We sell small flying toys under our own consumer brand and have them made under contract.
We want a palm-sized quadcopter without a camera, for indoor play by owners from 8 years up.

1. Volume: 200,000 a year.
2. Ready to fly, with everything that sticks out, it measures no more than 120 x 120 mm in plan and 30 mm in height, and weighs no more than 30 g.
3. It flies for 5 minutes on a charge, in ordinary indoor flight. At full throttle it lifts at least 1.8 times its own weight.
4. It works with our present 2.4 GHz handset at 30 m. With the sticks released it stays level and holds its height.
5. It charges within 80 minutes from the 5 V micro-USB B lead that we pack. The rotors must not start while the lead is in.
6. One press on top switches it on or off. Switching off must work even if the control program hangs. A careless press of 30 N must do no harm.
7. When it flies level into a flat wall, from any side, the wall must stay at least 5 mm away from the blades.
8. It survives a drop of 1 m onto a hard floor, and tilted landings.
9. The pilot can tell the nose from the tail in a dim room.
10. Our repair bench can change a motor or the battery without soldering. The owner can't reach the battery without a tool.
11. The colour is champagne gold with bright accents. No wire or screw is in view from above.
12. It complies with EN 71-1 and EN IEC 62115.

## Design

**Design decisions**

1. **What the numbers ask.** I aim at 21.8 g and check lift at 24 g, because small pieces tend to come in heavy. Hover then takes 21.8 / 4 = 5.5 g per rotor, and the lift target takes 1.8 x 24 / 4 = 10.8 g. A tilted landing on one corner, at four times the weight, is about 0.9 N.

2. **Propellers straight on the motor shafts.** A 6 x 15 mm coreless motor is rated at 0.5 mN m. With a 38.7 mm propeller at 34,000 rpm I estimate 12 g of thrust, so four lift 48 g.
   - Torque needed: about 0.5 x 5.5 / 12 = 0.23 mN m in hover and 0.5 at full throttle. The motor gives 0.5 rated and 1.0 peak. Its own bearings carry the 0.12 N of thrust.
   - Filling the 120 mm would allow 46 mm propellers. At equal torque, thrust falls with diameter: 12 x 38.7 / 46 = 10.1 g each, or 1.7 times 24 g. That misses the target unless I add gears.
   - Diagonal pairs turn alike, so that a speed difference between the pairs yaws the aircraft. The motors stand 49.5 mm apart, which leaves 10.8 mm between neighbouring tips.

3. **The cell sets the belly.** I take a mean draw of 2 A. A 180 mAh lithium polymer cell then lasts 0.18 / 2 = 0.09 h, or 5.4 minutes; 150 mAh would last 4.5. Its 4.5 A continuous rating covers 3.3 A at full throttle. With its protection board it measures 27 x 17 x 7.5 mm and lies across the belly, under the circuit board.

4. **Two shells are the frame.** A circuit board with arms could carry the motors, but it would still need a cover to hide its leads and cell, and knocks would go through the board. Two ABS shells with 1 mm walls do both jobs. They part at 14.2 mm above the floor, and the seam climbs to 16 mm at the nose, so that each takes half of the bezel. Four 1.2 mm screws from below clamp the shells and the board together, and put the cell behind a tool. Snap hooks alone would not.

5. **Pods that hold, cool and stand.** Each arm ends in an upright pod that is also a leg.
   - The can sits in a 6.1 mm bore and crushes three ribs set to 5.8 mm. A lid above leaves it 0.1 mm of play.
   - The two 0.6 mm leads climb a 1.5 mm groove and run through the hollow arm.
   - Four slots, open at the bottom, bare the lowest 3.7 mm of the can to the air.

6. **Bows, not rings, keep walls off.** A bow stands outside each rotor on two struts. Its outer face lies 26.7 mm from the motor axis, against 19.3 mm for the blade tip.
   - A full ring of the same section needs about 24 mm radius to keep a wall 5 mm off. It would weigh 2π x 24 x 2.1 mm² x 0.9 mg/mm³ = 0.29 g, against 0.07 g for the bow. Its inner half does nothing against a wall. It would guard fingers better, and the bow gives that up.
   - A child's finger can reach the blades, so before release each guard must become a cage round its rotor, with gaps too narrow for that from any side and a separate top, fitted after the propeller. Its weight and bars cost thrust and flight time, and 5 minutes allow a mean draw of 0.18 x 60 / 5 = 2.16 A, only 8% above the 2 A that I take, so the motors and the cell must be chosen anew to suit it.
   - The struts end in a collar round the can, held in a rebate of both shells. It needs no fastener.
   - Landing load at the tip of the bow: the nearer strut takes about 1.18 x 0.9 N on a 23 mm lever, so 24 N mm / 0.95 mm³ = 26 MPa. Polypropylene yields near 30.

7. **The bright caps do work.** A lifted guard pries its pod open, and the screws are far away. A peg on the outside of each pod is therefore split at the seam, and a cap pressed over it ties the halves. Four narrow ribs bring the 3 mm peg to 3.2 mm in a 3.1 mm bore. With both held to ±0.035 mm, at least 0.03 mm of grip remains. A plain round cap, flush on its seat, would offer the repair bench nothing to pry on, so its rim has a notch for a blade, 1.6 mm wide and 0.6 mm high. It faces down, out of view, and lies between two of the ribs, so it costs no grip.

8. **One button, and a switch-off outside the program.** The button works a 3 N tactile switch that toggles a latch for the 3 V regulator. When that supply drops, the motor transistors turn off, whatever the controller does. Charging voltage holds the latch off. The switch bottoms after 0.35 mm; 0.2 mm further, as the board gives, the button's ears meet a floor in the upper shell, which takes the rest of a hard press.

9. **Flight electronics.** The board carries a controller, a 2.4 GHz radio with a quarter-wave wire aerial led into an arm, an inertial sensor, and a barometer under foam that keeps rotor wash off. A shunt under each motor's transistor lets the controller limit that motor to 1.5 A. A white lamp behind a milky lens marks the nose.

**How the pieces are made**

At 200,000 a year every plastic piece is injection moulded.
- Shells and top panel: ABS, painted gold. The shells draw straight up and down, with about 1° of draft and no slides.
- Button, bezel and caps: ABS, because it takes bright plating. Only the bezel needs slides, for its groove.
- Guards: polypropylene, which bends before it cracks.
- Propellers: PA6, for stiffness and toughness in blades at most 0.7 mm thick over their working length. One or two pips under the blades and arms tell the two hands apart.
- Feet: TPE. Lens: milky polycarbonate.
- Board: two-layer FR4, 0.8 mm. Foam pieces: die cut.

**Bought parts and leads**

- Motors, cell, switch, micro-USB B socket, screws, plugs and sockets.
- Each motor's leads end in a keyed 2.5 A plug on top of the board. The cell's 1 mm leads end in a 6.5 A plug below it.

**Assembly**

1. Push the feet into the lower shell, then press in the motors with their leads along the arms.
2. On the bench, fit the barometer foam to the board, stick the cell under it and plug the cell in.
3. Lower the board between four tongues, and press in the motor plugs.
4. Slide each guard's collar down its can. Set in the bezel with its lens.
5. Drop the button into the upper shell, and cement the panel over it.
6. Close the shells, drive the screws, press on the caps with their notches down, then the propellers.

For repair, take off propellers, caps, screws and the upper shell. The motors then unplug from above. The board lifts out with the cell, which unplugs and peels off.

**Check against the brief**

- Volume: injection moulding suits 200,000 a year, but it isn't shown yet that the caps and pegs keep their fit over such a run.
- Size: met with the open bows, about 105.6 x 105.6 x 26.2 mm against 120 x 120 x 30 mm. The tops of the cages must fit into the 3.8 mm left above the hubs.
- Mass: met with the open bows, 21.8 g, or 24 g if pieces come in heavy, against 30 g. That leaves 6 g for what the cages, and the motors and cell chosen for them, add.
- Flight time: 5.4 minutes calculated, with too little margin for the cages; to be tested with them and the cell chosen for them.
- Lift: 2.2 times the weight by estimate, 2.0 at 24 g, before the cages take their share; to be tested with them on.
- Handset range, level flight and height hold: to be tested. The control program is separate work.
- Charging: 0.18 / 0.2 A = 54 minutes plus the taper; to be tested. Rotors off on the lead: met by the latch.
- One-press switching, and switch-off with a hung program: met by the circuit.
- 30 N press: to be tested.
- Wall distance: 7.4 mm at the closest, on the diagonal, before the bow gives; to be tested at flying speed.
- Drop: not met where a bow's tip lands first. The guards are the weak spot: they yield at about 1 N up or down on a bow's tip, and 2.3 N at its middle. A 1 m drop brings 0.0218 x 9.8 x 1 = 0.21 J, which 1 N takes up only over 210 mm. Before release the struts must be changed so that they come through it without a lasting bend; the pods may then take a harder knock.
- Tilted landings: to be tested.
- Nose visible: lamp fitted; to be tested in a dim room.
- Battery behind a tool: met.
- Repair without soldering: to be tested. The plugs and the notches in the caps allow it, but the crushed ribs on the pegs and round the motors may grip less the second time. A guard also can't be changed without opening the shells.
- Looks: met. Screws enter from below and all leads run inside.
- Standards: not met while the rotors are open from above and between the bows, which is the main risk; to be tested once they are caged.

Two moulding risks remain. The cap fit is tighter than moulding usually holds, and the shells thin to about 0.6 mm round the guards' collars and 0.7 mm at the relief for the board's rear edge. Before release, trial mouldings must show that every cavity keeps the ±0.035 mm and fills the thin places; otherwise the pegs' ribs must be resized for the real spread, and those walls thickened.

The figures above and the model that follows are for the open bows on their present struts.

design.py (build123d, millimetres) builds the pieces and their assembly, and ends with product, the parts list, where each made piece names the folder of its shop programs. Its other words: bodies: what moves as one, the first standing still; joins: how the copies of a body hold; joints: a tree, each at 0 in the pose drawn; holds_by: the pair that keeps a setting, or hand, or load; stops: copies that meet at the end of a range; followers: pushed along until they touch; cables: drawn only; order: each copy with the way it comes from, and how far; show: about six seconds of the product at work; yearly: how many are made in a year; spec: the ratings, loads, sizes and flows of such a product; drives: what moves each axis; balances: it walks, flies, swims or balances; tolerances: datums, sizes and fits that matter, by piece. Part 1 of 2:

FILE: design.py
"""Z is up, the nose points to -y, and +x is the aircraft's left side."""
import functools
import math

from build123d import *


# Rotors
ROTOR_PITCH = 49.5
POD_XY = ROTOR_PITCH / 2
ARM = POD_XY * math.sqrt(2)
ARM_ANGLES = {"front left": -45, "rear right": 135, "front right": -135, "rear left": 45}
CLOCKWISE = ["front left", "rear right"]
ANTICLOCKWISE = ["front right", "rear left"]
BLADE_ANGLES = {"front left": 45, "rear right": 58, "front right": -37, "rear left": -27}
PODS = {name: Rot(0, 0, angle) * Pos(ARM, 0, 0) for name, angle in ARM_ANGLES.items()}  # x points outward

# Shells: the outline at the seam in plan (left half), and the heights over the floor
WALL = 1
DRAFT = 1
SEAM = 14.2
FIT = 0.1  # play a side between mouldings
NOSE_Y = -21.5
NOSE_Z = 16
SNOUT_RIM = [(6.5, -23), (6.6, -21.6), (7.5, -20), (9.4, -18.9)]
FRONT_RIM = [(12.6, -18.4), (15.5, -19)]
SIDE_RIM = [(17.7, -13.2), (17.1, -7), (17.1, 0), (16.9, 6.5), (17.5, 12.8)]
TAIL_RIM = [(0, 16.1), (6.5, 16), (12.8, 17.2)]
ARM_ROWS = [(26.5, 2.4), (30, 2.7), (33.5, 3.2)]  # from the centre, half width
RIDGE_ROWS = [0, 11, 21]  # where the body's sections cross the line of an arm
SNOUT_ROWS = [0, -12, -19, -23]  # and the centre line
SPINE_Y, SPINE_Z = -10.5, 23.8  # the highest point of the back
SPINE_R, SPINE_NOSE_R = 64, 48  # behind it, where the panel follows it, and ahead of it
SPINE_HALF_W = 7.1
DECK = [(-30, 17.5), (-23, 18.4), (-16, 20), (-8, 20.9), (0, 20.6), (8, 19.6), (16, 18.1), (30, 17)]  # y, z beside the spine
BELLY = [(-30, 12), (-22, 9.7), (-16, 7.4), (-8, 7.1), (0, 7.1), (8, 7.3), (16, 8.2), (30, 11)]  # y, z
ARM_TOP, ARM_BOTTOM = 17.5, 11.3
ARM_BLEND = (18, 28.5)  # from the centre, where the body runs out into an arm
SHOULDER = {1: 1.6, -1: 1.3}  # how widely the back and the belly roll off to the seam
SNOUT_SHOULDER = 3.5

# Pods
POD_D = 8.6
POD_END_D = 8.2
POD_TOP, POD_BOTTOM = 21.5, 2
POD_BULGE = 0.7  # toward the arm, over the leads
POD_BLEND = 2.6
POD_TOP_EDGE, POD_BOTTOM_EDGE = 0.3, 0.7
POD_HOLE_D = 3.7
BORE_D = 6.1  # for the 6 mm can, at its seat
GRIP_D, GRIP_L, GRIP_ANGLE = 5.8, 2.5, 105  # three sharp ribs that the can crushes, and which take its torque
SLOT_W, SLOT_TOP = 1.5, 9.1
GROOVE_W, GROOVE_R = 1.5, 3.75  # for the motor leads
RIB = 1
CAP_Z, CAP_SEAT, CAP_END = 14.5, 4.5, 8.2  # its height, and its rim and its end from the motor axis
CAP_D, CAP_END_D, CAP_EDGE = 5.3, 4.9, 0.5
CAP_L = CAP_END - CAP_SEAT
CAP_BOSS_D = 5.5  # the pod swells to a round, flat seat for it
CAP_BORE = 3.1
CAP_NOTCH_W, CAP_NOTCH_H = 1.6, 0.6  # in its rim, between two of the peg's ribs, for a blade that pries it off
PEG_D, PEG_END = 3, 7  # part of it on each shell, so that the cap binds them like a ferrule
PEG_RIBS_D, PEG_RIB_LAND = 3.2, 0.1  # over four narrow ribs along it, which give way and spare the cap
CAP_FIT = [-0.035, 0.035]  # the limits of the bore, and of the peg with its ribs, between which every cap grips
FOOT_D = 3.8
FOOT_HOLE_D, FOOT_BARB_D, FOOT_BARB_H = 2, 2.6, 0.45

# Coreless motor 6 x 15
MOTOR_D, MOTOR_L = 6, 15
SHAFT_D, SHAFT_OUT = 0.8, 4.5
MOTOR_NOSE_D, MOTOR_NOSE_H = 2.2, 0.5
MOTOR_RECESS = 0.4
POD_LID = POD_TOP - WALL
MOTOR_Z = POD_LID - FIT
MOTOR_SEAT = MOTOR_Z - MOTOR_L
MOTOR_WIRE = 0.6

# Propellers: radius, leading edge ahead and its height, trailing edge behind and its height, and thickness
HUB_Z = 21.4
HUB_D, HUB_H = 2.7, 4.8
HUB_BORE, HUB_FLATS_D = 0.9, 0.7  # three flats grip the 0.8 shaft and give way into the corners
BLADE_ROWS = [(0.6, 0.8, 3.9, 0.8, 2.5, 1.1), (2.6, 2.1, 3.9, 1.8, 2.1, 0.85), (5, 3.1, 3.8, 2.9, 1.7, 0.7), (7.5, 3.5, 3.7, 3.8, 1.3, 0.7),
              (10, 3.3, 3.6, 3.3, 1.7, 0.7), (12.8, 2.8, 3.6, 2.8, 2.1, 0.65), (15.5, 2.3, 3.5, 2.4, 2.5, 0.65), (17.5, 1.9, 3.4, 2.2, 2.7, 0.6),
              (18.7, 1.4, 3.4, 1.9, 2.8, 0.5), (19.3, 0.4, 3.2, 1.1, 2.9, 0.35)]
BLADE_EDGE = 0.25
BLADE_CAMBER = 0.05  # of the chord
# Place along the chord, and how full it is there: between its fine edges the blade keeps the least wall of nylon, 0.6
AEROFOIL = [(0, 0), (0.04, 0.55), (0.12, 0.9), (0.3, 1), (0.55, 1), (0.75, 0.85), (0.88, 0.5), (1, 0)]
PIPS = {"A": 1, "B": 2}  # so many under each blade and under its arm tell which propeller goes where
PIP_D, PIP_H, PIP_PITCH = 0.9, 0.22, 1.6
BLADE_PIP, ARM_PIP = 4.2, 25.2  # the first one, from the motor axis and from the centre

# Guards, from the motor axis outward
BOW_REACH, BOW_R, BOW_Z = 26, 37, 18.8
BOW_ANGLE = 27.3  # each way
BOW_W, BOW_H = 1.4, 1.9
STRUT_ANGLE = 22.5
STRUT_ROOT = (0.9, 3)  # where it runs into the collar
STRUT_ROWS = [(2.9, 15.35, 1.6, 2.3), (13.7, 16.9, 1.5, 1.9), (24.6, 18.8, 1.35, 1.55)]  # along it, height, width, depth
STRUT_BLEND = 0.5
STRUT_NIP = 0.04  # the socket's roof bears on its root
COLLAR_D, COLLAR_BACK = 7.3, 0.25  # a band that joins the struts behind the can, inside the pod; its centre lies toward the arm
COLLAR_H, COLLAR_SUNK = 1.6, 0.9  # it lies in a rebate of each shell, so deep in the lower one
COLLAR_END = 1.9  # outward of the motor axis; the rebate's ends set the guard's direction
COLLAR_PLAY = 0.04  # in the shells, which so take a knock before the can does

# Nose
BEZEL_D, BEZEL_FACE_D, BEZEL_L = 13, 10.8, 2.3
BEZEL_MOUTH_D, BEZEL_BORE = 8.8, 7.6
BEZEL_NECK_D, BEZEL_GROOVE, BEZEL_FLANGE_D, BEZEL_FLANGE_T = 9, 1.15, 10, 0.9
LENS_D, LENS_H = 6.2, 2
LENS_FLANGE_D, LENS_WALL = 7.4, 1.15
LENS_FLAT = 0.4  # off the top of its flange, where the stub of the gate clears the bore
LENS_SEAT = 0.1  # ahead of the shell

# Top panel and button
PANEL_W, PANEL_FRONT, PANEL_REAR = 9.3, -11.5, 12
PANEL_FRONT_R, PANEL_REAR_R = 2.2, 3
PANEL_PROUD, PANEL_EDGE = 0.7, 0.75
PANEL_SUNK = 1.3  # its seat, under the spine
VENT_W, VENT_L, VENT_PITCH, VENT_X = 1.1, 1.7, 3.4, 2.5
VENT_SIDE_Y, VENT_MIDDLE_Y = -2.9, 2.1
VENTS = [(x, VENT_SIDE_Y + k * VENT_PITCH) for x in (-VENT_X, VENT_X) for k in range(4)] + [(0, VENT_MIDDLE_Y + k * VENT_PITCH) for k in range(3)]
BUTTON_Y, BUTTON_TOP, BUTTON_D = -7.8, 25.1, 5.2
BUTTON_PLAY = 0.15
BUTTON_STEM_D, BUTTON_SKIRT_Z = 1.6, 20.6
EAR_SPAN, EAR_W, EAR_T = 6.6, 2.4, 1.2  # two ears, caught between the panel and a pocket of the shell
GATE_ROOM = 0.35  # one ear is so much shorter, and the stub of the gate on its end clears the pocket
BUTTON_LIFT = 0.3  # free play, so that no tolerance holds the switch down
BUTTON_TRAVEL = 0.35  # until the switch bottoms: it clicks after 0.25 and within 0.35
BUTTON_SPARE = 0.2  # on to the pocket's floor, which so stops no button short of its click, and still takes a hard push off the board
SYMBOL_D, SYMBOL_LINE, SYMBOL_DEPTH = 3.4, 0.5, 0.15

# Cell, tray and board
POUCH_L, CELL_W, CELL_T = 25, 17, 7.5
CELL_BOARD_L = 2
CELL_L = POUCH_L + CELL_BOARD_L
CELL_PLAY = 0.5
CELL_WIRE = 1  # AWG 24
TRAY_Z = 5.7
CELL_Z = TRAY_Z + WALL
TRAY_VENT_W, TRAY_VENT_L, TRAY_VENT_PITCH = 1.2, 10, 4
SIDE_RIB_Y = 5
PAD_L, PAD_W, PAD_T = 16, 11, 1.2
BOARD_Z, BOARD_T = 15, 0.8
BOARD_TOP = BOARD_Z + BOARD_T
BOARD_W, BOARD_FRONT, BOARD_REAR = 30, -16.7, 14.6
BOARD_NOSE_W, BOARD_NOSE = 10.4, -18.8  # its tab reaches into the snout
BOARD_HOLE_D = 2.7
BOARD_PLAY = 0.25  # behind its rear edge, in a relief of the upper shell
TONGUE_X, TONGUE_LEAD = 14.4, 0.8  # the tongues' inner faces, and their points above the board
SCREWS = [(side * x, y) for x, y in ((9.3, -14), (7.2, 11.3)) for side in (1, -1)]
SCREW_D, SCREW_L, SCREW_HEAD_D, SCREW_HEAD_H = 1.2, 4, 2.3, 1
PILOT_D, BOSS_D = 0.95, 3.4
SPIGOT_D, SPIGOT_L = 2.5, 0.6  # each boss reaches into its hole in the board
WELL_D, WELL_BORE, WELL_FLOOR, WELL_Z = 4.6, 2.5, 1, 7.4
SCREW_Z = BOARD_Z - WELL_FLOOR
SWITCH_L, SWITCH_W, SWITCH_BODY_H, SWITCH_H, PLUNGER_D = 4.2, 2.8, 1.4, 1.9, 1.6  # C&K KMR2
SOCKET_W, SOCKET_L, SOCKET_H = 7.4, 5, 2.45  # micro-USB B, Amphenol 10118194
SOCKET_MOUTH_W, SOCKET_MOUTH_H, SOCKET_FLARE = 6.9, 1.85, 0.3  # for the standard's plug of 6.85 x 1.8
SOCKET_MOUTH_Y = 15.4  # the plug's grip stops 1.3 short of it, clear of the tail
MOTOR_SOCKET_W, MOTOR_SOCKET_L, MOTOR_SOCKET_H, MOTOR_POLE_PITCH = 4.2, 4.5, 1.4, 1.2  # Molex Pico-EZmate, two poles
MOTOR_PLUG_W, MOTOR_PLUG_L, MOTOR_PLUG_H, MOTOR_PLUG_Z = 3.2, 3.9, 1.3, 0.3
MOTOR_SOCKET_PLACES = {-1: (12.3, -12.1), 1: (11.5, 12.2)}  # the mouths of the front and the rear left one
MOTOR_SOCKETS = {name: Pos(math.copysign(MOTOR_SOCKET_PLACES[end][0], pod.position.X), MOTOR_SOCKET_PLACES[end][1], BOARD_TOP) * Rot(0, 0, 90 * end)
                 for name, pod in PODS.items() for end in [math.copysign(1, pod.position.Y)]}  # x points along the leads, out of the mouth
CELL_SOCKET_W, CELL_SOCKET_L, CELL_SOCKET_H, CELL_POLE_PITCH = 8, 7.6, 2, 2  # Molex Pico-Lock 2.0, two poles
CELL_PLUG_W, CELL_PLUG_IN, CELL_PLUG_OUT, CELL_PLUG_H = 5.6, 5, 0.8, 1.5
CELL_SOCKET = Pos(2.5, -13.7, BOARD_Z)  # its mouth, which faces +x
PLUG_GRIP = 0.04  # the sockets' walls spring on their plugs; the contacts and latches are left out
BAROMETER = (11.2, 0)
FOAM_W, FOAM_T = 4.9, 1
FOAM_WINDOW = (2.3, 2.8)  # round the 2 x 2.5 sensor
AERIAL_PAD, AERIAL_WIRE = (-13.2, 2.6), 0.5

UP = (Align.CENTER, Align.CENTER, Align.MIN)
DOWN = (Align.CENTER, Align.CENTER, Align.MAX)
LEAN = math.tan(math.radians(DRAFT))


def curve(points, parameters=None):
    """A smooth curve through the points, as a function of their number."""
    spline = Edge.make_spline([Vector(*p) for p in points], parameters=parameters or list(range(len(points)))).geom_adaptor()
    return lambda t: Vector(spline.Value(t))


def profile(rows):
    """A smooth function through the rows (place, value)."""
    line = curve(rows, [place for place, _ in rows])
    return lambda place: line(place).Y


def ease(value, start, end):
    return 0.5 + 0.5 * math.erf(2.6 * ((value - start) / (end - start) - 0.5))


def on_arm(end, along, across=0):
    """A place in plan on the left front (end -1) or left rear (end 1) arm."""
    return (along + across) / math.sqrt(2), end * (along - across) / math.sqrt(2)


def spine_height(y):
    radius = SPINE_R if y > SPINE_Y else SPINE_NOSE_R
    return SPINE_Z - radius + math.sqrt(radius ** 2 - (y - SPINE_Y) ** 2)


deck_height, belly_height = profile(DECK), profile(BELLY)
EAR_TOP = spine_height(BUTTON_Y + EAR_W / 2) + PANEL_PROUD - WALL - BUTTON_LIFT
BUTTON_STOP = EAR_TOP - EAR_T - BUTTON_TRAVEL - BUTTON_SPARE
NOSE_RAMP = (NOSE_Z - SEAM) / (SNOUT_RIM[-1][1] - NOSE_Y - WALL / 2)  # the seam climbs to the bezel's axis


def crown(x, y, side):
    """Height of the back (side 1) or the belly (side -1), before it rolls off to the seam."""
    in_arm = ease(math.hypot(x, y), *ARM_BLEND) * ease(x, SPINE_HALF_W, SIDE_RIM[2][0])
    body = belly_height(y) if side < 0 else deck_height(y) + (spine_height(y) - deck_height(y)) * math.exp(-abs(x / SPINE_HALF_W) ** 3.5)
    return body + ((ARM_TOP if side > 0 else ARM_BOTTOM) - body) * in_arm


def rim_point(rim, t, ridge, inset):
    way, ahead = (ridge - rim(t)).normalized(), (rim(t + 0.001) - rim(t - 0.001)).normalized()
    return rim(t) + way * (inset / way.cross(ahead).length)


def flank(foot, ridge, side, inset, rise=0.0, roundness=0.0):
    """Half a section: it leaves the seam upright, with draft, and rolls over to the ridge."""
    span, points = (ridge - foot).length, []
    shoulder = SHOULDER[side] + (SNOUT_SHOULDER - SHOULDER[side]) * roundness
    for u in (k / 16 for k in range(17)):
        run = span * u * u * (2 - u)
        lift = math.sqrt((math.cosh(span / shoulder) - math.cosh((span - run) / shoulder)) / (math.cosh(span / shoulder) - 1))
        spot = foot + (ridge - foot) * ((run + 8 * LEAN * lift * (1 - run / span)) / span)
        points.append((spot.X, spot.Y, (SEAM + rise) * (1 - lift) + (crown(spot.X, spot.Y, side) - side * inset) * lift))
    return Edge.make_spline(points, parameters=list(range(17)))


def stations(last, count):
    return [last * (1 - math.cos(math.pi * k / count)) / 2 for k in range(count + 1)]


def closed(edges):
    """The flat face of an open run of edges, shut by a line."""
    run = Wire(edges)
    return Face(Wire([*run.edges(), Edge.make_line(run @ 1, run @ 0)]))


@functools.cache
def skin(side, inset=0.0):
    """The body above (side 1) or below (side -1) the seam: four arms and the snout, each lofted outward from the centre. With inset, the room inside."""
    front = curve(SNOUT_RIM + FRONT_RIM + [on_arm(-1, s, -w) for s, w in ARM_ROWS])
    left = curve([on_arm(-1, s, w) for s, w in ARM_ROWS[::-1]] + SIDE_RIM + [on_arm(1, s, w) for s, w in ARM_ROWS])
    half_tail = TAIL_RIM + [on_arm(1, s, -w) for s, w in ARM_ROWS]
    tail = curve([(-x, y) for x, y in half_tail[:0:-1]] + half_tail)
    rows = RIDGE_ROWS + [s for s, _ in ARM_ROWS]
    last, snout_last = len(rows) - 1, len(SNOUT_ROWS) - 1
    along_arm, along_snout = profile(list(enumerate(rows))), profile(list(enumerate(SNOUT_ROWS)))
    faces = []
    for end, rim, first in ((-1, front, snout_last), (1, tail, last)):
        sections = []
        for t in stations(last, 18):
            ridge = Vector(on_arm(end, along_arm(t)))
            sections.append(Wire([flank(rim_point(*place, ridge, inset), ridge, side, inset) for place in ((rim, first + t), (left, last + end * t))]))
        faces += [*Shell.make_loft(sections).faces(), closed(sections[-1].edges())]
    faces += [face.mirror(Plane.YZ) for face in faces]
    root = rim_point(front, snout_last, Vector(0, 0), inset)
    ramp = 0 if inset and side > 0 else NOSE_RAMP
    sections = []
    for t in stations(snout_last, 12):
        ridge = Vector(0, along_snout(t))
        foot = rim_point(front, snout_last - t, ridge, inset)
        half = flank(foot, ridge, side, inset, ramp * (root.Y - foot.Y), math.sin(t / snout_last * math.pi / 2) ** 2)
        sections.append(Wire([half, half.mirror(Plane.YZ)]))
    snout = [*Shell.make_loft(sections).faces(), closed(sections[-1].edges())]
    on_seam = lambda some, slope: [e for f in some for e in f.edges() if abs((e @ 0.5).Z - SEAM - slope * (root.Y - (e @ 0.5).Y)) < 1e-5]
    parting = [closed(on_seam(faces, 0)), closed(on_seam(snout, ramp))]
    return Solid(Shell(faces + snout + parting))


def half_pod(side):
    """The outside of a pod above or below the seam."""
    with BuildPart() as pod:
        with BuildSketch(Plane.XY.offset(SEAM)), Locations((-POD_BULGE / 2, 0)):
            Ellipse((POD_D + POD_BULGE) / 2, POD_D / 2)
        if side > 0:
            with BuildSketch(Plane.XY.offset(POD_TOP)):
                Circle(POD_END_D / 2)
        else:
            with BuildSketch(Plane.XY.offset(POD_BOTTOM)), Locations((-POD_BULGE / 2, 0)):
                Ellipse((POD_END_D + POD_BULGE) / 2, POD_END_D / 2)
        loft()
        end = pod.faces().sort_by(Axis.Z)[-1 if side > 0 else 0]
        chamfer(end.edges(), POD_TOP_EDGE if side > 0 else POD_BOTTOM_EDGE)
    return pod.part


def half_peg(side):
    """The seat of a cap and the ribbed peg that it is pressed on, split at the seam."""
    with BuildPart() as peg:
        with BuildSketch(Plane.YZ.offset(CAP_SEAT)), Locations((0, CAP_Z)):
            RegularPolygon((PEG_RIBS_D + PEG_RIB_LAND) / 2, 4, rotation=45)
            Circle(PEG_RIBS_D / 2, mode=Mode.INTERSECT)
            Circle(PEG_D / 2)
        extrude(amount=PEG_END - CAP_SEAT)
        with Locations(Plane.YZ.offset(PEG_END).shift_origin((PEG_END, 0, CAP_Z))):
            Cone(PEG_D / 2 - 0.4 + PEG_END, PEG_D / 2 - 0.4, PEG_END, align=DOWN, mode=Mode.INTERSECT)  # lead-in
        with Locations(Plane.YZ.offset(CAP_SEAT).shift_origin((CAP_SEAT, 0, CAP_Z))):
            Cone(CAP_BOSS_D / 2 + 0.3, CAP_BOSS_D / 2, CAP_SEAT - MOTOR_D / 3, align=DOWN)
        split(bisect_by=Plane.XY.offset(SEAM), keep=Keep.TOP if side > 0 else Keep.BOTTOM)
    return peg.part


def pod_root(edge):
    """Whether an edge lies where an arm meets its pod."""
    spot = edge @ 0.5
    return 0.1 < abs(spot.Z - SEAM) < 4 and math.hypot(spot.X, spot.Y) < ARM and math.hypot(abs(spot.X) - POD_XY, abs(spot.Y) - POD_XY) < POD_D / 2 + POD_BULGE + 0.3


def outside(side):
    """One half of the aircraft as a solid: body, arms and pods."""
    with BuildPart() as half:
        add(skin(side))
        with Locations(*PODS.values()):
            add(half_pod(side))
        fillet(half.edges().filter_by(pod_root), POD_BLEND)
        with Locations(*PODS.values()):
            add(half_peg(side))
        with BuildSketch(Plane.XZ.offset(-NOSE_Y)), Locations((0, NOSE_Z)):
            Rectangle(1.5 * BEZEL_D, 1.5 * BEZEL_D)
        extrude(amount=BEZEL_D, mode=Mode.SUBTRACT)  # the bezel's seat
    return half.part


def nose_wall():
    """What is left standing across the room at the nose."""
    with BuildPart() as wall:
        with BuildSketch(Plane.XZ.offset(-NOSE_Y - WALL)), Locations((0, NOSE_Z)):
            Rectangle(1.5 * BEZEL_D, 1.5 * BEZEL_D)
        extrude(amount=BEZEL_D)
    return wall.part


def nose_and_tail_openings():
    with BuildPart() as openings:
        with BuildSketch(Plane.XZ.offset(-NOSE_Y - WALL - 0.2)), Locations((0, NOSE_Z)):
            Circle(BEZEL_NECK_D / 2 + FIT)
        extrude(amount=2 * WALL)
        with Locations((0, SOCKET_MOUTH_Y, BOARD_Z - SOCKET_H / 2)):
            Box(SOCKET_W + 2 * SOCKET_FLARE + 3 * FIT, SOCKET_L, SOCKET_H + 2 * SOCKET_FLARE + 3 * FIT)  # charging port
    return openings.part


def panel_prism(grow, low, high):
    """The panel's outline, grown all round, between two arcs at these heights over the spine."""
    with BuildPart() as prism:
        with BuildSketch(Plane.XY.offset(SEAM)) as outline:
            with Locations((0, (PANEL_FRONT + PANEL_REAR) / 2)):
                Rectangle(PANEL_W + 2 * grow, PANEL_REAR - PANEL_FRONT + 2 * grow)
            fillet(outline.vertices().group_by(Axis.Y)[0], PANEL_FRONT_R + grow)
            fillet(outline.vertices().group_by(Axis.Y)[-1], PANEL_REAR_R + grow)
        extrude(amount=SPINE_Z + high + 1 - SEAM)
        with BuildSketch(Plane.YZ), Locations((SPINE_Y, SPINE_Z - SPINE_R)):
            Circle(SPINE_R + high)
            Circle(SPINE_R + low, mode=Mode.SUBTRACT)
        extrude(amount=PANEL_W, both=True, mode=Mode.INTERSECT)
    return prism.part


def motor_bore(side):
    """The room for the can in half a pod, with its draft."""
    end = POD_LID if side > 0 else POD_BOTTOM + WALL
    seat = POD_LID if side > 0 else MOTOR_SEAT
    with BuildPart() as bore:
        with BuildSketch(Plane.XZ):
            Polygon((0, end), *[(BORE_D / 2 + side * (seat - z) * LEAN * 0.6, z) for z in (end, SEAM - side)], (0, SEAM - side), align=None)
        revolve(axis=Axis.Z)
    return bore.part


def upright(origin, angle):
    """An upright plane that faces this way in plan; its y is the height over the floor."""
    way = Vector(1, 0).rotate(Axis.Z, angle)
    return Plane(origin, x_dir=Vector(0, 0, 1).cross(way), z_dir=way)


def strut_plane(hand):
    return upright((STRUT_ROOT[0], hand * STRUT_ROOT[1]), hand * STRUT_ANGLE)


def collar(play=0.0):
    """The band that joins a guard's struts behind the can, as a solid; with play, its rebate in the shells."""
    with BuildPart() as ring:
        with Locations((-COLLAR_BACK, 0, SEAM - COLLAR_SUNK - play)):
            Cylinder(COLLAR_D / 2 + play, COLLAR_H + 2 * play, align=UP)
        chamfer(ring.edges().filter_by(GeomType.CIRCLE), 0.45, 0.12, reference=ring.faces().filter_by(GeomType.CYLINDER)[0])  # lead-in
        split(bisect_by=Plane.YZ.offset(COLLAR_END + play), keep=Keep.BOTTOM)
    return ring.part


def guard_socket():
    """The room for a guard in an upper pod: its collar's rebate, and two arches whose mouths lead the struts in."""
    run, z, width, depth = STRUT_ROWS[0]
    half = width / 2 + COLLAR_PLAY
    with BuildPart() as socket:
        add(collar(COLLAR_PLAY))
        for hand in (1, -1):
            with BuildSketch(strut_plane(hand).offset(-COLLAR_PLAY)), Locations((0, SEAM)):
                SlotOverall(2 * (z - SEAM + depth / 2 - STRUT_NIP), 2 * half, rotation=90)
                RegularPolygon(half + 0.15, 4)
            extrude(amount=run)
    return socket.part


def make_upper_shell():
    with BuildPart() as room:
        add(skin(1, WALL))
        add(nose_wall(), mode=Mode.SUBTRACT)
        with BuildSketch(Plane.XY.offset(BOARD_TOP + FIT)), Locations((0, BOARD_REAR + BOARD_PLAY)):
            Rectangle(BOARD_W, WALL, align=(Align.CENTER, Align.MAX))
        extrude(amount=SEAM - BOARD_TOP - FIT, taper=-DRAFT)  # relief for the board's rear edge
        add(panel_prism(WALL, -PANEL_SUNK - WALL, 1), mode=Mode.SUBTRACT)  # floor of the panel's recess
        with Locations((0, BUTTON_Y, BUTTON_STOP - WALL)):
            Cylinder(EAR_SPAN / 2 + WALL, SPINE_Z - BUTTON_STOP + 2 * WALL, align=UP, mode=Mode.SUBTRACT)  # guide and stop of the button
        with Locations(*[(x, y, BOARD_TOP) for x, y in SCREWS]):
            Cone(BOSS_D / 2, BOSS_D / 2 + 8 * LEAN, 8, align=UP, mode=Mode.SUBTRACT)  # screw bosses
        with Locations(*PODS.values()):
            add(motor_bore(1))
    with BuildPart() as shell:
        add(outside(1))
        add(room.part, mode=Mode.SUBTRACT)
        add(nose_and_tail_openings(), mode=Mode.SUBTRACT)
        with Locations(*PODS.values()):
            add(guard_socket(), mode=Mode.SUBTRACT)
            with Locations((0, 0, MOTOR_Z - 0.5)):
                Cylinder(POD_HOLE_D / 2, 2 * WALL, align=UP, mode=Mode.SUBTRACT)
        add(panel_prism(FIT, -PANEL_SUNK, 2), mode=Mode.SUBTRACT)
        with BuildSketch(Plane.XY.offset(BOARD_TOP + 1)):  # holes under the panel
            with Locations((0, VENT_SIDE_Y + 1.8 * VENT_PITCH)):
                RectangleRounded(2 * VENT_X + VENT_W + 0.6, 4.2 * VENT_PITCH, 1.5)
            with Locations((0, BUTTON_Y)):
                Circle(BUTTON_D / 2 + BUTTON_PLAY)
        extrude(amount=SPINE_Z - BOARD_TOP, mode=Mode.SUBTRACT)
        with Locations((0, BUTTON_Y, BUTTON_STOP)):
            Box(EAR_SPAN + 2 * BUTTON_PLAY, EAR_W + 2 * BUTTON_PLAY, 2 * EAR_T, align=UP, mode=Mode.SUBTRACT)  # pocket of its ears
        for x, y in SCREWS:  # spigots and pilot holes
            with Locations((x, y, BOARD_TOP - SPIGOT_L)):
                Cone(SPIGOT_D / 2 - 2.5 * FIT, SPIGOT_D / 2, SPIGOT_L, align=UP)
                Cylinder(PILOT_D / 2, max(crown(abs(x), y, 1) - WALL - 0.2, SCREW_Z + SCREW_L + 0.5) - BOARD_TOP + SPIGOT_L, align=UP, mode=Mode.SUBTRACT)
    return shell.part


def tray(grow):
    """The cell's pocket in the belly, grown all round."""
    with BuildPart() as pocket:
        with BuildSketch(Plane.XY.offset(CELL_Z - grow)):
            RectangleRounded(CELL_L + 2 * (CELL_PLAY + grow), CELL_W + 2 * (CELL_PLAY + grow), 1.2 + grow)
        extrude(amount=4 + grow, taper=-2 * DRAFT)
        fillet(pocket.faces().sort_by(Axis.Z)[0].edges(), 0.5 + grow)
    return pocket.part


def lower_pod_room():
    """Inside a lower pod: the bore, three ribs that the can stands on, the groove for its leads, and the rebate for the guard's collar."""
    floor = POD_BOTTOM + WALL
    with BuildPart() as room:
        add(motor_bore(-1))
        with BuildSketch(Plane.XY.offset(MOTOR_SEAT)), PolarLocations(MOTOR_D / 2, 3, -90, 270):
            Rectangle(2.4, RIB)
        extrude(amount=floor - MOTOR_SEAT - 1, taper=-DRAFT, mode=Mode.SUBTRACT)
        with BuildSketch(Plane.XY.offset(floor)), Locations((-GROOVE_R + 1, 0)):
            RectangleRounded(2, GROOVE_W, 0.3)
        extrude(amount=SEAM - floor + 1, taper=-0.6 * DRAFT)
        with BuildSketch(Plane.XZ):
            Polygon((-GROOVE_R + 0.5, ARM_BOTTOM - 1.6), (-GROOVE_R + 0.5, SEAM), (-GROOVE_R - 3.2, SEAM - 0.3), align=None)
        extrude(amount=GROOVE_W / 2 + 0.2, both=True)
        add(collar(COLLAR_PLAY))
    return room.part


def grip_ribs():
    """V ribs in a lower pod: they guide the can from the rim down, and bite on it over the seat."""
    with BuildPart() as rib:
        for z, tip in ((MOTOR_SEAT - 0.5, GRIP_D / 2), (MOTOR_SEAT + GRIP_L, GRIP_D / 2), (MOTOR_SEAT + GRIP_L + 1, MOTOR_D / 2),
                       (SEAM - COLLAR_SUNK - 1.1, MOTOR_D / 2), (SEAM - COLLAR_SUNK - 0.2, MOTOR_D / 2 + 0.2)):
            with BuildSketch(Plane.XY.offset(z)):
                Polygon((tip, 0), (tip + 0.4, -0.3), (tip + 0.4, 0.3), align=None)
        loft(ruled=True)
    with BuildPart() as ribs, PolarLocations(0, 3, -GRIP_ANGLE, 3 * GRIP_ANGLE):
        add(rib.part)
    return ribs.part


def pod_slots():
    with BuildPart() as slots:
        for angle in range(45, 360, 90):
            with BuildSketch(upright((0, 0), angle).offset(MOTOR_D / 2 - 0.2)) as slot:
                with Locations((0, SLOT_TOP / 2)):
                    Trapezoid(SLOT_W + SLOT_TOP * LEAN, SLOT_TOP, 90 - DRAFT)
                fillet(slot.vertices().group_by(Axis.Y)[-1], 0.45)
            extrude(amount=2)
    return slots.part


def pip(spot):
    """A small mark that hangs from this place on an underside."""
    with BuildPart() as mark, Locations(spot - Vector(0, 0, PIP_H)):
        Cone(PIP_D / 2 - 0.1, PIP_D / 2, 2 * PIP_H, align=UP)
    return mark.part


def tongue(y):
    """It stands on a rib, locates the upper shell with its back, and the board by a notch."""
    back = profile([(b, a) for a, b in SIDE_RIM])(y) - WALL - 1.5 * FIT
    with BuildPart() as post:
        for z, inner, outer, thick in ((SEAM, TONGUE_X, back, RIB), (BOARD_Z, TONGUE_X, back - FIT, RIB), (BOARD_TOP, TONGUE_X, back - 0.5, RIB - FIT / 2),
                                       (BOARD_TOP + TONGUE_LEAD, TONGUE_X + 0.25, TONGUE_X + 0.65, 0.4)):
            with BuildSketch(Plane.XY.offset(z)), Locations(((inner + outer) / 2, y)):
                Rectangle(outer - inner, thick)
        loft(ruled=True)
        mirror(about=Plane.YZ)
    return post.part


def make_lower_shell():
    with BuildPart() as room:
        add(skin(-1, WALL))
        add(nose_wall(), mode=Mode.SUBTRACT)
        add(tray(0))
        with Locations(*PODS.values()):
            add(lower_pod_room())
        with BuildSketch(Plane.XY.offset(SEAM + 1)), GridLocations(2 * TONGUE_X + 5, 2 * SIDE_RIB_Y, 2, 2):
            Rectangle(5, RIB)
        extrude(amount=TRAY_Z - SEAM - 0.5, taper=-0.6 * DRAFT, mode=Mode.SUBTRACT)  # ribs at the ends of the cell
        with BuildSketch(Plane.XY.offset(SEAM + 0.3)), Locations((0, SOCKET_MOUTH_Y - SOCKET_L - RIB / 2 - 2 * FIT)):
            Rectangle(2 * SCREWS[2][0] - WELL_BORE - 1, RIB)
        extrude(amount=TRAY_Z - SEAM, taper=-0.6 * DRAFT, mode=Mode.SUBTRACT)  # wall between the cell and the socket
    with BuildPart() as shell:
        add(outside(-1))
        add(tray(WALL))
        add(room.part, mode=Mode.SUBTRACT)
        add([tongue(y) for y in (-SIDE_RIB_Y, SIDE_RIB_Y)])
        with Locations(*[(x, y, BOARD_Z) for x, y in SCREWS]):  # screw wells, which carry the board
            Cone(WELL_D / 2 + (BOARD_Z - WELL_Z) * LEAN, WELL_D / 2, BOARD_Z - WELL_Z, align=DOWN)
            Cylinder(SCREW_D / 2 + FIT, 3 * WALL, mode=Mode.SUBTRACT)
            with Locations((0, 0, -WELL_FLOOR)):
                Cone(WELL_BORE / 2 + SCREW_Z * LEAN, WELL_BORE / 2, SCREW_Z, align=DOWN, mode=Mode.SUBTRACT)
        add(nose_and_tail_openings(), mode=Mode.SUBTRACT)
        with Locations(*PODS.values()):
            add(pod_slots(), mode=Mode.SUBTRACT)
            add(grip_ribs())
            Cylinder(FOOT_HOLE_D / 2, POD_BOTTOM + 2 * WALL, align=UP, mode=Mode.SUBTRACT)
        for name, pod in PODS.items():
            for k in range(PIPS["A" if name in CLOCKWISE else "B"]):
                x, y, _ = (pod * Pos(ARM_PIP + k * PIP_PITCH - ARM, 0, 0)).position
                add(pip(Vector(x, y, crown(abs(x), y, -1))))
        with BuildSketch(Plane.XY.offset(TRAY_Z - 1)), GridLocations(TRAY_VENT_PITCH, 0, 5, 1):
            SlotOverall(TRAY_VENT_L, TRAY_VENT_W, rotation=90)
        extrude(amount=WALL + 2, mode=Mode.SUBTRACT)  # vents under the cell
    return shell.part


def make_top_panel():
    with BuildPart() as panel:
        add(panel_prism(0, -PANEL_SUNK, PANEL_PROUD))
        chamfer(panel.faces().sort_by(SortBy.AREA)[-2:].sort_by(Axis.Z)[-1].edges(), PANEL_EDGE)
        add(panel_prism(-WALL - 0.2, -2 * PANEL_SUNK, PANEL_PROUD - WALL), mode=Mode.SUBTRACT)  # cored from below
        with BuildSketch(Plane.XY.offset(SEAM)):
            with Locations(*VENTS):
                SlotOverall(VENT_L, VENT_W, rotation=90)
            with Locations((0, BUTTON_Y)):
                Circle(BUTTON_D / 2 + BUTTON_PLAY)
        extrude(amount=BUTTON_TOP - SEAM, mode=Mode.SUBTRACT)
    return panel.part


def make_button():
    """Its stem stands on z = 0, on the switch."""
    top, ears, skirt = (z - BOARD_TOP - SWITCH_H for z in (BUTTON_TOP, EAR_TOP, BUTTON_SKIRT_Z))
    outer, stem = BUTTON_D / 2, BUTTON_STEM_D / 2
    with BuildPart() as button:
        with BuildSketch(Plane.XZ) as section:
            Polygon((0, 0), (stem - 0.1, 0), (stem, top - WALL - 0.1), (outer - WALL + 0.05, top - WALL - 0.1), (outer - WALL + 0.1, skirt), (outer - 0.2, skirt),
                    (outer, skirt + 0.3), (outer + 0.03, ears - EAR_T / 2), (outer - 0.03, top), (0, top), align=None)
            fillet(section.vertices().group_by(Axis.Y)[-2], 0.3)
            fillet(section.vertices().group_by(Axis.Y)[-1].sort_by(Axis.X)[-1], 0.55)
        revolve(axis=Axis.Z)
        with BuildSketch(Plane.XY.offset(ears)):
            with Locations((-GATE_ROOM / 2, 0)):
                RectangleRounded(EAR_SPAN - GATE_ROOM, EAR_W, 0.3)
            Circle(outer - WALL / 2, mode=Mode.SUBTRACT)
        extrude(amount=-EAR_T)
        with BuildSketch(Plane.XY.offset(top)):  # the moulded on/off sign
            Circle(SYMBOL_D / 2)
            Circle(SYMBOL_D / 2 - SYMBOL_LINE, mode=Mode.SUBTRACT)
            Rectangle(3 * SYMBOL_LINE, SYMBOL_D, align=(Align.CENTER, Align.MAX), mode=Mode.SUBTRACT)
            with Locations((0, -SYMBOL_D / 4)):
                SlotOverall(SYMBOL_D / 2 + 0.3, SYMBOL_LINE, rotation=90)
        extrude(amount=-SYMBOL_DEPTH, mode=Mode.SUBTRACT)
    return button.part


def make_nose_bezel():
    """Its back bears on the shells at z = 0; their nose wall lies in the groove behind."""
    groove = -BEZEL_GROOVE
    with BuildPart() as bezel:
        with BuildSketch(Plane.XZ) as section:
            Polygon((BEZEL_D / 2, 0), (BEZEL_D / 2 - 0.05, 0.3), (BEZEL_FACE_D / 2, BEZEL_L), (BEZEL_MOUTH_D / 2, BEZEL_L), (BEZEL_BORE / 2, BEZEL_L - 0.5),
                    (BEZEL_BORE / 2, LENS_SEAT), (BEZEL_NECK_D / 2 - WALL - 0.1, LENS_SEAT), (BEZEL_NECK_D / 2 - WALL, groove - BEZEL_FLANGE_T),
                    (BEZEL_FLANGE_D / 2 - FIT / 2, groove - BEZEL_FLANGE_T), (BEZEL_FLANGE_D / 2, groove), (BEZEL_NECK_D / 2, groove), (BEZEL_NECK_D / 2, 0), align=None)
            fillet(section.vertices().group_by(Axis.Y)[-1], 0.3)
        revolve(axis=Axis.Z)
    return bezel.part


def make_lens():
    with BuildPart() as lens:
        with BuildSketch(Plane.XZ) as section:
            Polygon((0, LENS_H), (0, LENS_H - LENS_WALL), (LENS_D / 2 - LENS_WALL, LENS_H - LENS_WALL), (LENS_D / 2 - LENS_WALL + 0.1, 0), (LENS_FLANGE_D / 2 - 0.2, 0),
                    (LENS_FLANGE_D / 2, 0.2), (LENS_FLANGE_D / 2, LENS_WALL), (LENS_D / 2 + 0.05, LENS_WALL), (LENS_D / 2, LENS_H), align=None)
            fillet(section.vertices().group_by(Axis.Y)[-1].sort_by(Axis.X)[-1], 0.6)
        revolve(axis=Axis.Z)
        split(bisect_by=Plane.XZ.offset(LENS_FLAT - LENS_FLANGE_D / 2))
    return lens.part


def make_pod_cap():
    """Its end face lies on z = 0; x points down on the aircraft."""
    with BuildPart() as cap:
        Cone(CAP_D / 2, CAP_END_D / 2, CAP_L, align=DOWN)
        fillet(cap.edges().group_by(Axis.Z)[-1], CAP_EDGE)
        with BuildSketch(Plane.XZ):
            Polygon((0, -WALL), (CAP_BORE / 2, -WALL), (CAP_BORE / 2, 0.3 - CAP_L), (CAP_BORE / 2 + 0.3, -CAP_L), (0, -CAP_L), align=None)
        revolve(axis=Axis.Z, mode=Mode.SUBTRACT)
        with Locations((0, 0, -CAP_L)):
            Box(CAP_D, CAP_NOTCH_W, CAP_NOTCH_H, align=(Align.MIN, Align.CENTER, Align.MIN), mode=Mode.SUBTRACT)
    return cap.part


def make_foot():
    neck = POD_BOTTOM + WALL
    with BuildPart() as foot:
        with BuildSketch(Plane.XZ) as section:
            Polygon((0, 0), (FOOT_D / 2 - 0.1, 0), (FOOT_D / 2, POD_BOTTOM), (FOOT_HOLE_D / 2, POD_BOTTOM), (FOOT_HOLE_D / 2, neck), (FOOT_BARB_D / 2, neck),
                    (FOOT_HOLE_D / 2 - 0.2, neck + FOOT_BARB_H), (0, neck + FOOT_BARB_H), align=None)
            fillet(section.vertices().group_by(Axis.Y)[0].sort_by(Axis.X)[-1], 0.6)
        revolve(axis=Axis.Z)
    return foot.part


def strut_joint(edge):
    """Whether an edge lies where a strut meets the bow."""
    spot = strut_plane(math.copysign(1, (edge @ 0.5).Y)).to_local_coords(edge @ 0.5)
    return edge.length < 2 * BOW_H * math.pi and abs(spot.X) < BOW_W and spot.Z > STRUT_ROWS[1][0] + BOW_H


def make_guard():
    """About the motor axis, at its height over the floor; x points outward."""
    centre = BOW_REACH - BOW_R
    with BuildPart() as guard:
        with BuildSketch(upright((centre, 0), 90 - BOW_ANGLE)), Locations((-BOW_R, BOW_Z)):
            Ellipse(BOW_W / 2, BOW_H / 2)
        revolve(axis=Axis((centre, 0, 0), (0, 0, 1)), revolution_arc=2 * BOW_ANGLE)
        fillet([edge for face in guard.faces().filter_by(GeomType.PLANE) for edge in face.edges()], 0.35)
        for hand in (1, -1):
            for run, z, width, depth in STRUT_ROWS:
                with BuildSketch(strut_plane(hand).offset(run)), Locations((0, z)):
                    SlotOverall(depth, width, rotation=90)
            loft()
        fillet(guard.edges().filter_by(strut_joint), STRUT_BLEND)
        run, z, width, depth = STRUT_ROWS[0]
        for hand in (1, -1):  # the level roots, which pass through the pod's wall
            with BuildSketch(strut_plane(hand)), Locations((0, z)):
                SlotOverall(depth, width, rotation=90)
            extrude(amount=run)
        add(collar())
        Cylinder(MOTOR_D / 2 + 2 * COLLAR_PLAY, BOW_Z, align=UP, mode=Mode.SUBTRACT)
    return guard.part


def blade_sections():
    """The blade's rows, filled in evenly."""
    columns = [profile(list(enumerate(column))) for column in zip(*BLADE_ROWS)]
    return [[column(k / 2) for column in columns] for k in range(2 * len(BLADE_ROWS) - 1)]


def camber_line(row):
    """Leading edge, crest and trailing edge of a blade that turns clockwise, as (y, z)."""
    _, ahead, lead_z, behind, trail_z, _ = row
    return Vector(-ahead, lead_z), Vector((behind - ahead) / 2, (lead_z + trail_z) / 2 + BLADE_CAMBER * (ahead + behind)), Vector(behind, trail_z)


def clockwise_propeller(pips):
    with BuildPart() as blade:
        for row in blade_sections():
            camber = Edge.make_three_point_arc(*camber_line(row))
            back, face = ([camber @ at + Vector(0, way * (BLADE_EDGE + share * (row[-1] - BLADE_EDGE)) / 2) for at, share in AEROFOIL] for way in (1, -1))
            with BuildSketch(Plane.YZ.offset(row[0])):
                with BuildLine():
                    Spline(back)
                    Line(back[-1], face[-1])
                    Spline(face[::-1])
                    Line(face[0], back[0])
                make_face()
        loft()
        for k in range(pips):
            hits = blade.part.find_intersection_points(Axis((BLADE_PIP + k * PIP_PITCH, 0, 0), (0, 0, 1)))
            add(pip(min((spot for spot, _ in hits), key=lambda spot: spot.Z)))
    with BuildPart() as propeller:
        Cylinder(HUB_D / 2, HUB_H, align=UP)
        fillet(propeller.edges().group_by(Axis.Z)[-1], 0.9)
        with PolarLocations(0, 2):
            add(blade.part)
        with BuildSketch():
            Circle(HUB_BORE / 2)
            RegularPolygon(HUB_FLATS_D / 2, 3, major_radius=False, mode=Mode.INTERSECT)
        extrude(amount=MOTOR_Z + SHAFT_OUT - HUB_Z, mode=Mode.SUBTRACT)
        Cone(HUB_BORE / 2 + 0.2, HUB_FLATS_D / 2 - 0.05, 0.35, align=UP, mode=Mode.SUBTRACT)
    return propeller.part


def make_propeller_a():
    """Turns clockwise, seen from above."""
    return clockwise_propeller(PIPS["A"])


def make_propeller_b():
    """Turns anticlockwise."""
    return mirror(clockwise_propeller(PIPS["B"]), about=Plane.XZ)


def make_flight_board():
    with BuildPart() as board:
        with BuildSketch() as outline:
            with Locations((0, (BOARD_FRONT + BOARD_REAR) / 2)):
                RectangleRounded(BOARD_W, BOARD_REAR - BOARD_FRONT, 1.5)
            with Locations((0, BOARD_NOSE / 2)):
                Rectangle(BOARD_NOSE_W, -BOARD_NOSE)
            fillet(outline.vertices().filter_by(lambda corner: abs(corner.X) < BOARD_NOSE_W / 2 + FIT), 1)
            with GridLocations(2 * TONGUE_X + 2, 2 * SIDE_RIB_Y, 2, 2):
                SlotOverall(2 + 7 * FIT, RIB + 2 * FIT, mode=Mode.SUBTRACT)  # notches for the tongues
            with Locations(*SCREWS):
                Circle(BOARD_HOLE_D / 2, mode=Mode.SUBTRACT)
        extrude(amount=BOARD_T)
    return board.part


def make_cell_pad():
    with BuildPart() as pad:
        with BuildSketch():
            RectangleRounded(PAD_L, PAD_W, 1)
        extrude(amount=PAD_T)
    return pad.part


def make_barometer_foam():
    with BuildPart() as foam:
        with BuildSketch():
            RectangleRounded(FOAM_W, FOAM_W, 0.5)
        extrude(amount=FOAM_T)
    return foam.part


def make_barometer_ring():
    with BuildPart() as ring:
        with BuildSketch():
            RectangleRounded(FOAM_W, FOAM_W, 0.5)
            RectangleRounded(*FOAM_WINDOW, 0.4, mode=Mode.SUBTRACT)
        extrude(amount=FOAM_T)
    return ring.part


def make_motor_can():
    """Its front face lies on z = 0."""
    with BuildPart() as can:
        Cylinder(MOTOR_D / 2, MOTOR_L, align=DOWN)
        fillet(can.edges().group_by(Axis.Z)[-1], 0.4)
        Cylinder(MOTOR_NOSE_D / 2, MOTOR_NOSE_H, align=UP)
        with Locations((0, 0, -MOTOR_L)):
            Cylinder(MOTOR_D / 2 - 0.5, MOTOR_RECESS, align=UP, mode=Mode.SUBTRACT)  # the brush cap lies inside the rim
        with Locations((0, 0, MOTOR_NOSE_H)):
            Hole(SHAFT_D / 2 + 0.03, MOTOR_L - 1.5)
    return can.part


def make_motor_shaft():
    with BuildPart() as shaft:
        with Locations((0, 0, SHAFT_OUT)):
            Cylinder(SHAFT_D / 2, SHAFT_OUT + MOTOR_L - 3, align=DOWN)
        chamfer(shaft.edges().group_by(Axis.Z)[-1], 0.1)
    return shaft.part


def make_cell():
    """The pouch alone, set toward -x to leave room for its protection board under tape at +x."""
    with BuildPart() as cell:
        with Locations((-CELL_BOARD_L / 2, 0, 0)):
            Box(POUCH_L, CELL_W, CELL_T, align=UP)
        fillet(cell.edges().filter_by(Axis.X), 2)
        fillet(cell.faces().sort_by(Axis.X)[0].edges(), 0.8)
    return cell.part


def make_cell_protection():
    with BuildPart() as protection:
        with Locations((POUCH_L / 2, 0, CELL_T / 2)):
            Box(CELL_BOARD_L, CELL_W - 2, CELL_T - 2)
        fillet(protection.faces().sort_by(Axis.X)[-1].edges(), 0.6)
    return protection.part


def make_switch_body():
    with BuildPart() as body:
        Box(SWITCH_L, SWITCH_W, SWITCH_BODY_H, align=UP)
        Box(SWITCH_L + 0.4, 2.2, 0.15, align=UP)  # solder tails
        with Locations((0, 0, SWITCH_BODY_H)):
            Hole(PLUNGER_D / 2 + 0.04, 0.7 + BUTTON_TRAVEL)
    return body.part


def make_switch_plunger():
    with BuildPart() as plunger:
        with Locations((0, 0, SWITCH_H)):
            Cylinder(PLUNGER_D / 2, SWITCH_H - SWITCH_BODY_H + 0.7, align=DOWN)
    return plunger.part


def make_charging_socket():
    """Micro-USB B. It hangs under z = 0, its mouth at y = 0."""
    half, low, high = SOCKET_MOUTH_W / 2, -SOCKET_MOUTH_H / 2, SOCKET_MOUTH_H / 2
    mouth = Plane.XZ.shift_origin((0, 0, -SOCKET_H / 2))
    with BuildPart() as socket:
        Box(SOCKET_W, SOCKET_L, SOCKET_H, align=(Align.CENTER, Align.MAX, Align.MAX))
        with BuildSketch(mouth):
            RectangleRounded(SOCKET_W + 2 * SOCKET_FLARE, SOCKET_H + 2 * SOCKET_FLARE, 0.6)
        extrude(amount=0.5)
        with BuildSketch(mouth):
            Polygon((-half, low), (half, low), (half, high - 0.75), (half - 0.75, high), (0.75 - half, high), (-half, high - 0.75), align=None)
        extrude(amount=4.1, mode=Mode.SUBTRACT)
        with BuildSketch(mouth.offset(1.2)), Locations((0, -0.3)):
            Rectangle(5, 0.6)  # tongue with the contacts
        extrude(amount=3)
    return socket.part


def motor_plug_outline(grip=0.0):
    """The narrow nose keys it."""
    with BuildSketch() as outline:
        Rectangle(MOTOR_PLUG_L - 0.8, MOTOR_PLUG_W + grip, align=(Align.MAX, Align.CENTER))
        Rectangle(MOTOR_PLUG_L, MOTOR_PLUG_W - 1, align=(Align.MAX, Align.CENTER))
    return outline.sketch


def make_motor_socket():
    """It stands on z = 0, its mouth at x = 0; the plug is pressed in from above."""
    with BuildPart() as socket:
        Box(MOTOR_SOCKET_L, MOTOR_SOCKET_W, MOTOR_SOCKET_H, align=(Align.MAX, Align.CENTER, Align.MIN))
        with BuildSketch(Plane.XY.offset(MOTOR_PLUG_Z)):
            with Locations((-0.3, 0)):
                add(motor_plug_outline())
            Rectangle(1, MOTOR_POLE_PITCH + MOTOR_WIRE + 0.4)  # for the leads
        extrude(amount=MOTOR_SOCKET_H, mode=Mode.SUBTRACT)
    return socket.part


def make_motor_plug():
    """Crimped on a motor's leads, which leave it toward +x."""
    with BuildPart() as plug:
        with BuildSketch(Plane.XY.offset(MOTOR_PLUG_Z)), Locations((-0.3, 0)):
            add(motor_plug_outline(PLUG_GRIP))
        extrude(amount=MOTOR_PLUG_H)
        chamfer(plug.faces().sort_by(Axis.Z)[0].edges(), 0.15)
    return plug.part

def cell_plug_outline(grip=0.0):
    """The rib keys it."""
    with BuildSketch() as outline:
        Rectangle(CELL_PLUG_W + grip, CELL_PLUG_H - 0.3, align=(Align.CENTER, Align.MIN))
        Rectangle(CELL_PLUG_W - 2, CELL_PLUG_H, align=(Align.CENTER, Align.MIN))
    return outline.sketch


def make_cell_socket():
    """It hangs under z = 0, its mouth at x = 0."""
    with BuildPart() as socket:
        Box(CELL_SOCKET_L, CELL_SOCKET_W, CELL_SOCKET_H, align=(Align.MAX, Align.CENTER, Align.MAX))
        with BuildSketch(Plane.YZ), Locations((0, -(CELL_SOCKET_H + CELL_PLUG_H) / 2)):
            add(cell_plug_outline())
        extrude(amount=-CELL_PLUG_IN, mode=Mode.SUBTRACT)
    return socket.part


def make_cell_plug():
    """Crimped on the cell's leads, which leave it toward +x."""
    with BuildPart() as plug:
        with BuildSketch(Plane.YZ.offset(CELL_PLUG_OUT)), Locations((0, -(CELL_SOCKET_H + CELL_PLUG_H) / 2)):
            add(cell_plug_outline(PLUG_GRIP))
        extrude(amount=-CELL_PLUG_IN - CELL_PLUG_OUT)
        chamfer(plug.faces().sort_by(Axis.X)[0].edges(), 0.12)
    return plug.part


def make_screw():
    with BuildPart() as screw:
        Cylinder(SCREW_HEAD_D / 2, SCREW_HEAD_H, align=UP)
        fillet(screw.edges().group_by(Axis.Z)[-1], 0.45)
        Cylinder(SCREW_D / 2, SCREW_L, align=DOWN)
        chamfer(screw.edges().group_by(Axis.Z)[0], 0.4)
        with BuildSketch(Plane.XY.offset(SCREW_HEAD_H)):
            Rectangle(1.3, 0.3)
            Rectangle(0.3, 1.3)
        extrude(amount=-0.6, mode=Mode.SUBTRACT)
    return screw.part


if __name__ == "__main__":
    can, shaft, cap, foot, guard, screw = make_motor_can(), make_motor_shaft(), make_pod_cap(), make_foot(), make_guard(), make_screw()
    propeller_a, propeller_b, motor_socket, motor_plug = make_propeller_a(), make_propeller_b(), make_motor_socket(), make_motor_plug()
    on_shaft = {name: Pos(pod.position) * Pos(0, 0, HUB_Z) * Rot(0, 0, BLADE_ANGLES[name]) for name, pod in PODS.items()}
    nose = Pos(0, NOSE_Y, NOSE_Z) * Rot(90, 0, 0)
    switch = Pos(0, BUTTON_Y, BOARD_TOP)
    assembly = Compound(children=[
        Location() * make_lower_shell(),  # Lower shell-1
        Location() * make_upper_shell(),  # Upper shell-1
        Location() * make_top_panel(),  # Top panel-1
        switch * Pos(0, 0, SWITCH_H) * make_button(),  # Button-1
        nose * make_nose_bezel(),  # Nose bezel-1
        nose * Pos(0, 0, LENS_SEAT) * make_lens(),  # Lens-1
        *[pod * Pos(CAP_END, 0, CAP_Z) * Rot(0, 90, 0) * cap for pod in PODS.values()],  # Pod cap
        *[pod * foot for pod in PODS.values()],  # Foot
        *[pod * guard for pod in PODS.values()],  # Guard
        *[on_shaft[name] * propeller_a for name in CLOCKWISE],  # Propeller A
        *[on_shaft[name] * propeller_b for name in ANTICLOCKWISE],  # Propeller B
        *[PODS[name] * Pos(0, 0, MOTOR_Z) * can for name in CLOCKWISE],  # Motor A can
        *[PODS[name] * Pos(0, 0, MOTOR_Z) * shaft for name in CLOCKWISE],  # Motor A shaft
        *[PODS[name] * Pos(0, 0, MOTOR_Z) * can for name in ANTICLOCKWISE],  # Motor B can
        *[PODS[name] * Pos(0, 0, MOTOR_Z) * shaft for name in ANTICLOCKWISE],  # Motor B shaft
        Pos(0, 0, CELL_Z) * make_cell(),  # Cell-1
        Pos(0, 0, CELL_Z) * make_cell_protection(),  # Cell protection-1
        Pos(-CELL_BOARD_L / 2, 0, CELL_Z + CELL_T) * make_cell_pad(),  # Cell pad-1
        Pos(0, 0, BOARD_Z) * make_flight_board(),  # Flight board-1
        Pos(*BAROMETER, BOARD_TOP) * make_barometer_ring(),  # Barometer ring-1
        Pos(*BAROMETER, BOARD_TOP + FOAM_T) * make_barometer_foam(),  # Barometer foam-1
        switch * make_switch_body(),  # Switch body-1
        switch * make_switch_plunger(),  # Switch plunger-1
        Pos(0, SOCKET_MOUTH_Y, BOARD_Z) * make_charging_socket(),  # Charging socket-1
        *[place * motor_socket for place in MOTOR_SOCKETS.values()],  # Motor socket
        *[place * motor_plug for place in MOTOR_SOCKETS.values()],  # Motor plug
        CELL_SOCKET * make_cell_socket(),  # Cell socket-1
        CELL_SOCKET * make_cell_plug(),  # Cell plug-1
        *[Pos(x, y, SCREW_Z) * Rot(180, 0, 0) * screw for x, y in SCREWS],  # Shell screw
    ])


def lead_way(name, hand):
    """A motor lead: out of the brush cap, up the pod's groove, in a slack wave along the arm, and over the board's corner into its plug."""
    pod, socket = PODS[name], MOTOR_SOCKETS[name]
    bend, climb, run = 3.1 * MOTOR_WIRE, -MOTOR_D / 2 - MOTOR_WIRE / 2 - FIT / 2, SEAM - 1
    low, across, lying = MOTOR_SEAT + 1.5 * FIT, hand * (MOTOR_WIRE / 2 + 0.03), BOARD_TOP + MOTOR_WIRE / 2 + FIT
    up, down, inward = (0, 0, 1), (0, 0, -1), (-1, 0, 0)
    side = math.copysign(1, pod.position.X * pod.position.Y)  # the way that it turns to its plug
    way = [(pod, (climb + 2 * bend, across, MOTOR_SEAT + MOTOR_RECESS), down), (pod, (climb + 2 * bend, across, low), down), (pod, (climb + bend, across, low - bend), inward),
           (pod, (climb, across, low), up), (pod, (climb, across, run - bend), up), (pod, (climb - bend, across, run), inward), (pod, (-7.6, across, run - 0.3), inward),
           (pod, (-13, 1.3 * across, lying - 0.2), (-1, 0.25 * side, 0.3)), (socket, (-0.3, hand * MOTOR_POLE_PITCH / 2, MOTOR_PLUG_Z + MOTOR_PLUG_H / 2 - FIT), inward)]
    return [["frame", list((place * Pos(spot)).position), list(Vector(heading).rotate(Axis.Z, place.orientation.Z))] for place, spot, heading in way]


def cell_lead_way(hand, z):
    """A cell lead: out of the protection board, between the cell and a screw well, and into its plug."""
    bend, x = 3.1 * CELL_WIRE, POUCH_L / 2
    pole = (CELL_SOCKET * Pos(CELL_PLUG_OUT, hand * CELL_POLE_PITCH / 2, -CELL_SOCKET_H / 2)).position
    turned, inward = Vector(x - bend, 1 - CELL_W / 2 - bend, z), Vector(-1, 0, 0)
    chord = (pole - turned).normalized()
    way = [((x, 1 - CELL_W / 2, z), (0, -1, 0)), (turned, inward), ((turned + pole) / 2, chord * 2 * chord.dot(inward) - inward), (pole, inward)]
    return [["frame", list(spot), list(heading)] for spot, heading in way]


def aerial_way():
    """A quarter wave of wire: from its pad over the motor's plug into the right front arm."""
    x, y = AERIAL_PAD
    lying, over, inside = BOARD_TOP + AERIAL_WIRE / 2, BOARD_TOP + MOTOR_PLUG_Z + MOTOR_PLUG_H + AERIAL_WIRE, PODS["front right"]
    outward = inside.position.normalized()
    way = [((x, y, lying), (0, -1, 0.5)), ((x, y - 6, over), (0, -1, 0)), ((x, MOTOR_SOCKET_PLACES[-1][1], over), (0, -1, 0)),
           ((inside * Pos(-13, 0, over - 0.9)).position, outward - Vector(0, 0, 0.25)), ((inside * Pos(-COLLAR_D / 2 - 1, 0, SEAM + 1)).position, outward)]
    return [["frame", list(spot), list(heading)] for spot, heading in way]


GOLD, WHITE = "#cdbb98 paint", "#f2f2f2 plastic"
FULL_RPM = 34000  # with its propeller, at 0.8 A and 0.5 mN m: 12 g of thrust
MOTOR = "coreless motor 6 x 15, shaft 0.8, 3.7 V, 0.8 A, 50000 rpm unloaded, "
CELL = "lithium polymer pouch cell 751725, 3.7 V, 180 mAh, 25 C, 50 C for 10 s, with protection board and thermistor"  # the thermistor trips that board, so two leads leave the pack
SWITCH = "tactile switch KMR231G, 4.2 x 2.8 x 1.9, surface mount, 3 N"
ROTORS = {name: (hand, k + 1) for hand, names in (("A", CLOCKWISE), ("B", ANTICLOCKWISE)) for k, name in enumerate(names)}
CANS = [f"Motor {hand} can-{k}" for hand, k in ROTORS.values()]
SHAFTS = [f"Motor {hand} shaft-{k}" for hand, k in ROTORS.values()]
PROPELLERS = [f"Propeller {hand}-{k}" for hand, k in ROTORS.values()]
LEAD_COLOURS = {"A": ("red", "blue"), "B": ("white", "black")}  # plus, minus
FOUR = range(1, 5)
ABOVE, BELOW = [0, 0, 1], [0, 0, -1]


def spin(*turns):
    return {name: 360 * n for name, n in zip(ROTORS, turns)}


product = {
    "name": "Pocket quadcopter",
    "yearly": 200000,
    "pieces": {
        "Lower shell": {"folder": "lower_shell", "material": "ABS", "finish": GOLD},
        "Upper shell": {"folder": "upper_shell", "material": "ABS", "finish": GOLD},
        "Top panel": {"folder": "top_panel", "material": "ABS", "finish": "#d4c9b0 paint"},
        "Button": {"folder": "button", "material": "ABS", "finish": "chrome"},
        "Nose bezel": {"folder": "nose_bezel", "material": "ABS", "finish": "chrome"},
        "Lens": {"folder": "lens", "material": "PC", "finish": "#d9d4d8 plastic"},
        "Pod cap": {"folder": "pod_cap", "material": "ABS", "finish": "chrome"},
        "Foot": {"folder": "foot", "material": "TPE", "finish": "black rubber"},
        "Guard": {"folder": "guard", "material": "PP", "finish": WHITE},
        "Propeller A": {"folder": "propeller_a", "material": "PA6", "finish": WHITE},
        "Propeller B": {"folder": "propeller_b", "material": "PA6", "finish": WHITE},
        "Flight board": {"folder": "flight_board", "material": "FR4", "finish": "green"},
        "Cell pad": {"folder": "cell_pad", "material": "foam", "finish": "black foam"},
        "Barometer ring": {"folder": "barometer_ring", "material": "foam", "finish": "black foam"},
        "Barometer foam": {"folder": "barometer_foam", "material": "foam", "finish": "dark grey foam"},
        "Motor A can": {"bought": MOTOR + "clockwise", "material": "steel, nickel plated", "finish": "nickel", "grams": 1.6},
        "Motor A shaft": {"bought": MOTOR + "clockwise", "material": "stainless steel", "finish": "steel", "grams": 0.09},
        "Motor B can": {"bought": MOTOR + "anticlockwise", "material": "steel, nickel plated", "finish": "nickel", "grams": 1.6},
        "Motor B shaft": {"bought": MOTOR + "anticlockwise", "material": "stainless steel", "finish": "steel", "grams": 0.09},
        "Cell": {"bought": CELL, "material": "foil pouch, lithium polymer", "finish": "silver foil", "grams": 4.7},
        "Cell protection": {"bought": CELL, "material": "circuit board under polyimide tape", "finish": "yellow tape", "grams": 0.3},
        "Switch body": {"bought": SWITCH, "material": "pa6", "finish": "black plastic", "grams": 0.04},
